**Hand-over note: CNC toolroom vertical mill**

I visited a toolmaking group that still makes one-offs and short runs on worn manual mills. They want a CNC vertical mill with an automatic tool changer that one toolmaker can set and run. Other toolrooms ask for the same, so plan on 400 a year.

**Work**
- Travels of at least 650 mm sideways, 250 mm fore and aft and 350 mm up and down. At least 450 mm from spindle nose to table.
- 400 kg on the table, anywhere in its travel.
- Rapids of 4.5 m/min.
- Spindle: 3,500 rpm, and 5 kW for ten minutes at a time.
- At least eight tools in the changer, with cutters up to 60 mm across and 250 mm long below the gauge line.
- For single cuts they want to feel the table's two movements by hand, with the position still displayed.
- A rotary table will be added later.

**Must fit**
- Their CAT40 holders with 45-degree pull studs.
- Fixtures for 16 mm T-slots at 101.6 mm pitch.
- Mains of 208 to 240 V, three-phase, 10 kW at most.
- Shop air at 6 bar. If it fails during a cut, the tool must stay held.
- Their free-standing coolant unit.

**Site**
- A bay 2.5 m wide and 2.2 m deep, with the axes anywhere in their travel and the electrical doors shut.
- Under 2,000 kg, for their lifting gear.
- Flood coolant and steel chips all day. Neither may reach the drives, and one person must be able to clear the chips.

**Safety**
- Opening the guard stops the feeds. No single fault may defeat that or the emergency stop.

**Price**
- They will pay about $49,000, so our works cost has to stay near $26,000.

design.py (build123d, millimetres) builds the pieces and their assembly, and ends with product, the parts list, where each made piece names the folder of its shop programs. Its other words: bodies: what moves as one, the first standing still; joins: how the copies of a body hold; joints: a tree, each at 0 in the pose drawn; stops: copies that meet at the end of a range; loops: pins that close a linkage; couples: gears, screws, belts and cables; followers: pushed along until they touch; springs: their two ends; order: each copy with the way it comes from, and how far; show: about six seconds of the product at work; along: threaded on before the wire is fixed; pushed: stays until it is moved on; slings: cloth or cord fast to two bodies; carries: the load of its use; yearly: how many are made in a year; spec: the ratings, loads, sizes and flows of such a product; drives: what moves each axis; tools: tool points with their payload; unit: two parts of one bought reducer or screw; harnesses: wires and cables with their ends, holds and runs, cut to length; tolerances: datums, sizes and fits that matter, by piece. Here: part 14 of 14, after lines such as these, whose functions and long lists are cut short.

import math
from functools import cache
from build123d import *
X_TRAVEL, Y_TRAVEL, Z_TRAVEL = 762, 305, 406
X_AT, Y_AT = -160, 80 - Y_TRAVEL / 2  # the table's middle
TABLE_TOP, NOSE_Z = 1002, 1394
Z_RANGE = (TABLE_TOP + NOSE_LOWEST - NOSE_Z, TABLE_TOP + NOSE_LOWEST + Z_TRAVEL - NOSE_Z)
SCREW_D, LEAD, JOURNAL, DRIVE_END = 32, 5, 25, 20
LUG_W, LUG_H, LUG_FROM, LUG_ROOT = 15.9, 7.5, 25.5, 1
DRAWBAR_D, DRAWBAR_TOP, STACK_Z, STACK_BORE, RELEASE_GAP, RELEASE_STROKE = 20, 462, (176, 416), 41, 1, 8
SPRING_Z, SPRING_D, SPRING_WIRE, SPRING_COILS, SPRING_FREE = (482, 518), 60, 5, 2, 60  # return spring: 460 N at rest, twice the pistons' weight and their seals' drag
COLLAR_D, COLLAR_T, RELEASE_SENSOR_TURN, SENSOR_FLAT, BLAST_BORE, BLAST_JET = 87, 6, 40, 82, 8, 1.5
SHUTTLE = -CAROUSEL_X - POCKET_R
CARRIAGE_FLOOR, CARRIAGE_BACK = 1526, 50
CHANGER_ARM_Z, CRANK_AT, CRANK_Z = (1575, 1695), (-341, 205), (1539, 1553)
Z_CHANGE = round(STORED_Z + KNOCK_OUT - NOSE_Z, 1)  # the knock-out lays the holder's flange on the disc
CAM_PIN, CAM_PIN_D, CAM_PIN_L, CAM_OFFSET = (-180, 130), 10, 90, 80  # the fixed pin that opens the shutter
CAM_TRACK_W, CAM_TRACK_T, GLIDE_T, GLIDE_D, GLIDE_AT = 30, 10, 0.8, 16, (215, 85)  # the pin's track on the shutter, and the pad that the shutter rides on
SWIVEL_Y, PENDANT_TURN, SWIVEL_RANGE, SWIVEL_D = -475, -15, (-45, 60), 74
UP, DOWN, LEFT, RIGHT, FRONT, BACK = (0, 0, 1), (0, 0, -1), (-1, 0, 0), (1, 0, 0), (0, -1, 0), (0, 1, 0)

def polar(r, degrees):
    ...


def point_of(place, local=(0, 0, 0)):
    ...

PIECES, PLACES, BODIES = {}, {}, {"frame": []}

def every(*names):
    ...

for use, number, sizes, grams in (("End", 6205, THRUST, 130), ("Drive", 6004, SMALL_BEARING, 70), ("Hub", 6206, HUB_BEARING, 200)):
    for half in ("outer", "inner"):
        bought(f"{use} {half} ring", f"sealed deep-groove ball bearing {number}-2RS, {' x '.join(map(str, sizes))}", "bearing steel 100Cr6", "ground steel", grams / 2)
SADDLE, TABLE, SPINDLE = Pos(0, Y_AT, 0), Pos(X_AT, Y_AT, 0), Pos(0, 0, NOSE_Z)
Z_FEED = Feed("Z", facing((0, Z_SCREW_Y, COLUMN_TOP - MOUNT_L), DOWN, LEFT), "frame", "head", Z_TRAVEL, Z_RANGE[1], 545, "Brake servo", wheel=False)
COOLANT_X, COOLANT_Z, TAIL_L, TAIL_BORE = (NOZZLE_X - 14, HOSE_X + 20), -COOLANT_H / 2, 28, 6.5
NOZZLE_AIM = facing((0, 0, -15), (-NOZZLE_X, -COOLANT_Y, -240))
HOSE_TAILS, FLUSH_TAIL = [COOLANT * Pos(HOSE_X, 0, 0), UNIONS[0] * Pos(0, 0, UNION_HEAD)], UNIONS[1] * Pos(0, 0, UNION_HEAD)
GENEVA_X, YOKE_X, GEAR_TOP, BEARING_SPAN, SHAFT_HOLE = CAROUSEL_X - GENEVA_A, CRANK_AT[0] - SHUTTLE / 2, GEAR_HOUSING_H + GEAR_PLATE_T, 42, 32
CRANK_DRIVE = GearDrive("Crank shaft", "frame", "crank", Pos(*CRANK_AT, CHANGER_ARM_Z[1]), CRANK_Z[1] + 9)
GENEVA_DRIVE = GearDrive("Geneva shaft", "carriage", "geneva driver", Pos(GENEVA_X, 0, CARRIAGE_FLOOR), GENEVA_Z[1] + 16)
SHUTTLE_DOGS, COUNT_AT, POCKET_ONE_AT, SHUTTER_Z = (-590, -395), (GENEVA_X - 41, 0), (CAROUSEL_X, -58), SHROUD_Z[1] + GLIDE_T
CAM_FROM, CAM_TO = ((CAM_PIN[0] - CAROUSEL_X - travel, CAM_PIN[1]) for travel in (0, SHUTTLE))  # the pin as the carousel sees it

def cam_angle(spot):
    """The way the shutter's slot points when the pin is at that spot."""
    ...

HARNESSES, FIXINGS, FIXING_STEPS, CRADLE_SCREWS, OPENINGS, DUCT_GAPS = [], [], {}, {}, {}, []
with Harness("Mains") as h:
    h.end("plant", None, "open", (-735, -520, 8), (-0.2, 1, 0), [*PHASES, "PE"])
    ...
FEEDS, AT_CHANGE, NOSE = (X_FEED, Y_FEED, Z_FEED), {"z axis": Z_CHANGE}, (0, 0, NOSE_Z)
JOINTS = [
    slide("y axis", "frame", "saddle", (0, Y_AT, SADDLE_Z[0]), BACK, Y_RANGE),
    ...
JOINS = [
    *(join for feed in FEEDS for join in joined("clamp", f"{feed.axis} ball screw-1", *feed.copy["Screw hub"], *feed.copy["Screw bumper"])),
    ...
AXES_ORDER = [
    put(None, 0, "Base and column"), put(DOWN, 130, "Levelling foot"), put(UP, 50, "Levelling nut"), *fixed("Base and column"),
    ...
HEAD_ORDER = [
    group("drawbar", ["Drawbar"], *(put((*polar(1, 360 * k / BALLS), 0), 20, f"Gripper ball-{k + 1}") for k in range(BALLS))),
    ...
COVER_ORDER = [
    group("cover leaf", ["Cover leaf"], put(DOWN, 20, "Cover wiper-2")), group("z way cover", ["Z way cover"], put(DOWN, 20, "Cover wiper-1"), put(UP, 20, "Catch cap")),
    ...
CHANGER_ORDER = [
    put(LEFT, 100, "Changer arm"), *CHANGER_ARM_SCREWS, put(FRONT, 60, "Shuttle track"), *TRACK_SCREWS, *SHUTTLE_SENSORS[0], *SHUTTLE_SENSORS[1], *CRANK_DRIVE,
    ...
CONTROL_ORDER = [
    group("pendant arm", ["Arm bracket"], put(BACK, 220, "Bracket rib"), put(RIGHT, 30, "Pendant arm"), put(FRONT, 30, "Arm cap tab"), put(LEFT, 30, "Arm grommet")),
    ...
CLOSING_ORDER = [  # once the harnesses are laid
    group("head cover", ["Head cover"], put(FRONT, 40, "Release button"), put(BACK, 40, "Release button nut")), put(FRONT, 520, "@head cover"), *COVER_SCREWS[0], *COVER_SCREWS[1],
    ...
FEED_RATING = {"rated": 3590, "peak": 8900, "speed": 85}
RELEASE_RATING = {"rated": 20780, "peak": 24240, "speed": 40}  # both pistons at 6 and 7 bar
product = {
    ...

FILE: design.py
    "pieces": PIECES,
    "bodies": BODIES,
    "joins": JOINS,
    "joints": JOINTS,
    "stops": [
        {"joint": "guard door", "at": 0, "between": ["Guard door-1", "Door stop-1"]},
        {"joint": "guard door", "at": 180, "between": ["Guard door-1", "Door buffer-1"]},
        *({"joint": "pendant", "at": end, "between": ["Swivel stop pin-1", "Pendant arm-1"]} for end in SWIVEL_RANGE),
        {"joint": "tool release", "at": 0, "between": ["Release piston-1", "Booster barrel-1"]},
        {"joint": "tool release", "at": RELEASE_STROKE, "between": ["Release piston-1", "Release cylinder-1"]},
        {"joint": "drawbar", "at": 0, "between": ["Drawbar-1", "Spindle shaft-1"]},
        {"joint": "cover leaf", "at": 0, "between": ["Cover leaf-1", "Apron-1"]},
    ],
    "couples": [
        *({"follows": feed.body, "drive": f"{feed.axis.lower()} axis", "ratio": 360 / LEAD, "between": [f"{feed.axis} ball screw-1", f"{feed.axis} ball nut-1"], "unit": True} for feed in FEEDS),
        {"follows": "spindle motor", "drive": "spindle", "between": ["Motor pulley-1", "Spindle pulley-1"], "belt": "Spindle belt-1"},
    ],
    "loops": [
        {"between": ["carriage", "crank"], "type": "slot", "at": [YOKE_X, CRANK_AT[1], CARRIAGE_FLOOR + 5], "axis": list(UP), "along": list(BACK)},
        {"between": ["shutter", "frame"], "type": "slot", "at": [*CAM_PIN, SHUTTER_Z + CAM_TRACK_T], "axis": list(UP), "along": [*polar(1, cam_angle(CAM_FROM)), 0]},
    ],
    "followers": [
        {"joint": "drawbar", "between": ["Drawbar-1", "Release piston-1"], "toward": -1},
        {"joint": "booster", "between": ["Booster piston-1", "Release piston-1"], "toward": 1},
        {"joint": "carousel", "between": ["Geneva wheel-1", "Geneva pin-1"], "pushed": True},
        {"joint": "cover leaf", "between": ["Cover leaf-1", "Catch cap-1"], "toward": -1},
    ],
    "springs": [
        {"copy": "Disc spring stack-1", "from": ["spindle", point_of(SPINDLE, (0, 0, STACK_Z[0]))], "to": ["drawbar", point_of(SPINDLE, (0, 0, STACK_Z[1]))]},
        {"copy": "Return spring-1", "from": ["head", point_of(PLACES["Return spring"][0])], "to": ["release piston", point_of(SPINDLE, (0, 0, SPRING_Z[1]))]},
    ],
    "slings": [[copy, "frame", "saddle"] for copy in every("Screw bellows", "Way bellows")],  # concertinas of coated cloth, screwed to both, that fold and never come taut
    "drives": [
        *({"joint": f"{feed.axis.lower()} axis", "by": feed.motor, **FEED_RATING, "brake": feed is Z_FEED} for feed in FEEDS),
        {"joint": "spindle", "by": every("Spindle motor housing", "Spindle motor shaft"), "rated": 30, "peak": 45, "speed": 24000, "brake": False},  # 20 and 30 N m through 32 : 48; 4000 rpm
        {"joint": "tool release", "by": every("Release cylinder", "Release piston"), **RELEASE_RATING, "brake": False},
        {"joint": "shuttle crank", "by": CRANK_DRIVE.motor, "rated": 10, "peak": 20, "speed": 180, "brake": False},
        {"joint": "geneva", "by": GENEVA_DRIVE.motor, "rated": 10, "peak": 20, "speed": 180, "brake": False},
    ],
    "tools": [{"on": "Table-1", "at": [X_AT, Y_AT, TABLE_TOP], "payload_kg": 454}, {"on": "Spindle shaft-1", "at": list(NOSE), "payload_kg": 5.4}],
    # Supplies: mains 230 V, 3 phases, 23 A, to the 40 A main breaker; from it the 320 V dc bus (28 A) and, through two 8 A fuses, the power board. That feeds 24 V ac (1.6 A: power-on
    #   latch and bus contactor) and 115 V ac (3 A: the fans, and the logic supply's 5, 12 and 24 V dc, 200 W).
    # Amplifiers 1 to 5: spindle motor (20 A; harness Head), fourth axis (to its sockets), Z with its 24 V brake (6 A; Z motor and changer), Y (6 A; Y motor), X (6 A; Table).
    #   Each encoder goes to the processor board in its motor's harness.
    # I/O board, 24 V: shuttle and carousel motors (2.2 A each) and the changer's four sensors (Z motor and changer); release valve, its two sensors and its button (Head);
    #   X and Y home and the door's interlock (Table); Z home; pressure switch; stop button, push buttons and beacon (Pendant).
    # Two channels, each a contact of the stop button, a contact of the interlock and a relay. Either drops the bus contactor, the amplifiers, the Z brake and the changer motors;
    #   the processor reads both, and doesn't start again while they differ.
    "harnesses": HARNESSES,
    "order": AXES_ORDER + HEAD_ORDER + COVER_ORDER + CHANGER_ORDER + CONTROL_ORDER + CLOSING_ORDER,
    "show": [
        {"move": {"z axis": Z_CHANGE}, "seconds": 0.3},
        {"move": {"shuttle crank": 180}, "seconds": 1.2},
        {"move": {"tool release": RELEASE_STROKE}, "seconds": 0.2},
        {"move": {"z axis": Z_RANGE[1]}, "seconds": 0.6},
        {"move": {"geneva": 360}, "seconds": 0.8},
        {"move": {"z axis": Z_CHANGE}, "seconds": 0.6},
        {"move": {"tool release": 0}, "seconds": 0.2},
        {"move": {"shuttle crank": 0}, "seconds": 1.2},
        {"move": {"z axis": -250, "y axis": -20, "spindle": 720}, "seconds": 1.5},
        {"move": {"x axis": 480, "spindle": 2160}, "seconds": 2, "steady": True},
        {"move": {"y axis": 160, "spindle": 2880}, "seconds": 1, "steady": True},
        {"move": {"x axis": 0, "y axis": 0, "z axis": 0, "spindle": 3600}, "seconds": 2},
    ],
    # Each motor mount is set true to its rails and screwed down. Its dowel holes are then reamed through both pieces with a step reamer: tight in the casting, a push fit in the mount.
    "tolerances": {"together": [["Motor mount", "Table"], ["Motor mount", "Base and column"]]},
    "carries": [{"on": ["Table-1"], "newtons": 4450}],
    "spec": {
        "grams": 1815000,
        "size": [1825, 1740, None],
        "volts": 230,
        "watts": 9000,
        "work": [
            *({"drive": f"{axis} axis", "by": "motor", "out": f"{axis} axis", "travel": travel, "rated": FEED_RATING["rated"]} for axis, travel in zip("xyz", (X_TRAVEL, Y_TRAVEL, Z_TRAVEL))),
            {"drive": "tool release", "by": "fluid", "out": "drawbar", "travel": RELEASE_STROKE - RELEASE_GAP, "rated": RELEASE_RATING["rated"]},
            {"drive": "shuttle crank", "by": "motor", "out": "shuttle", "travel": SHUTTLE, "rated": 10000},
        ],
        "loads": [{"in": "Release cylinder-1", "bar": 7}, {"joint": "spindle", "newton_metres": 45}, {"on": "Spindle shaft-1", "newtons": FEED_RATING["peak"], "way": list(UP), "at": list(NOSE)}],
        "flows": [
            {"of": "water", "bar": 3, "in": point_of(HOSE_TAILS[0], (0, 0, TAIL_L - 2)), "out": point_of(PLACES["Coolant nozzle"][0] * NOZZLE_AIM, (0, 0, 58)), "bore": 4},  # coolant
            {"of": "air", "bar": 6, "in": point_of(PLACES["Air elbow"][0]), "out": point_of(SPINDLE, (0, 0, LUG_H)), "bore": BLAST_JET},  # the blast through the taper
        ],
        "mates": [["Spindle shaft-1", "CAT40 spindle", list(NOSE), list(DOWN)], ["Table-1", "T-slot 16", [X_AT, Y_AT, TABLE_TOP], list(UP)]],
    },
}
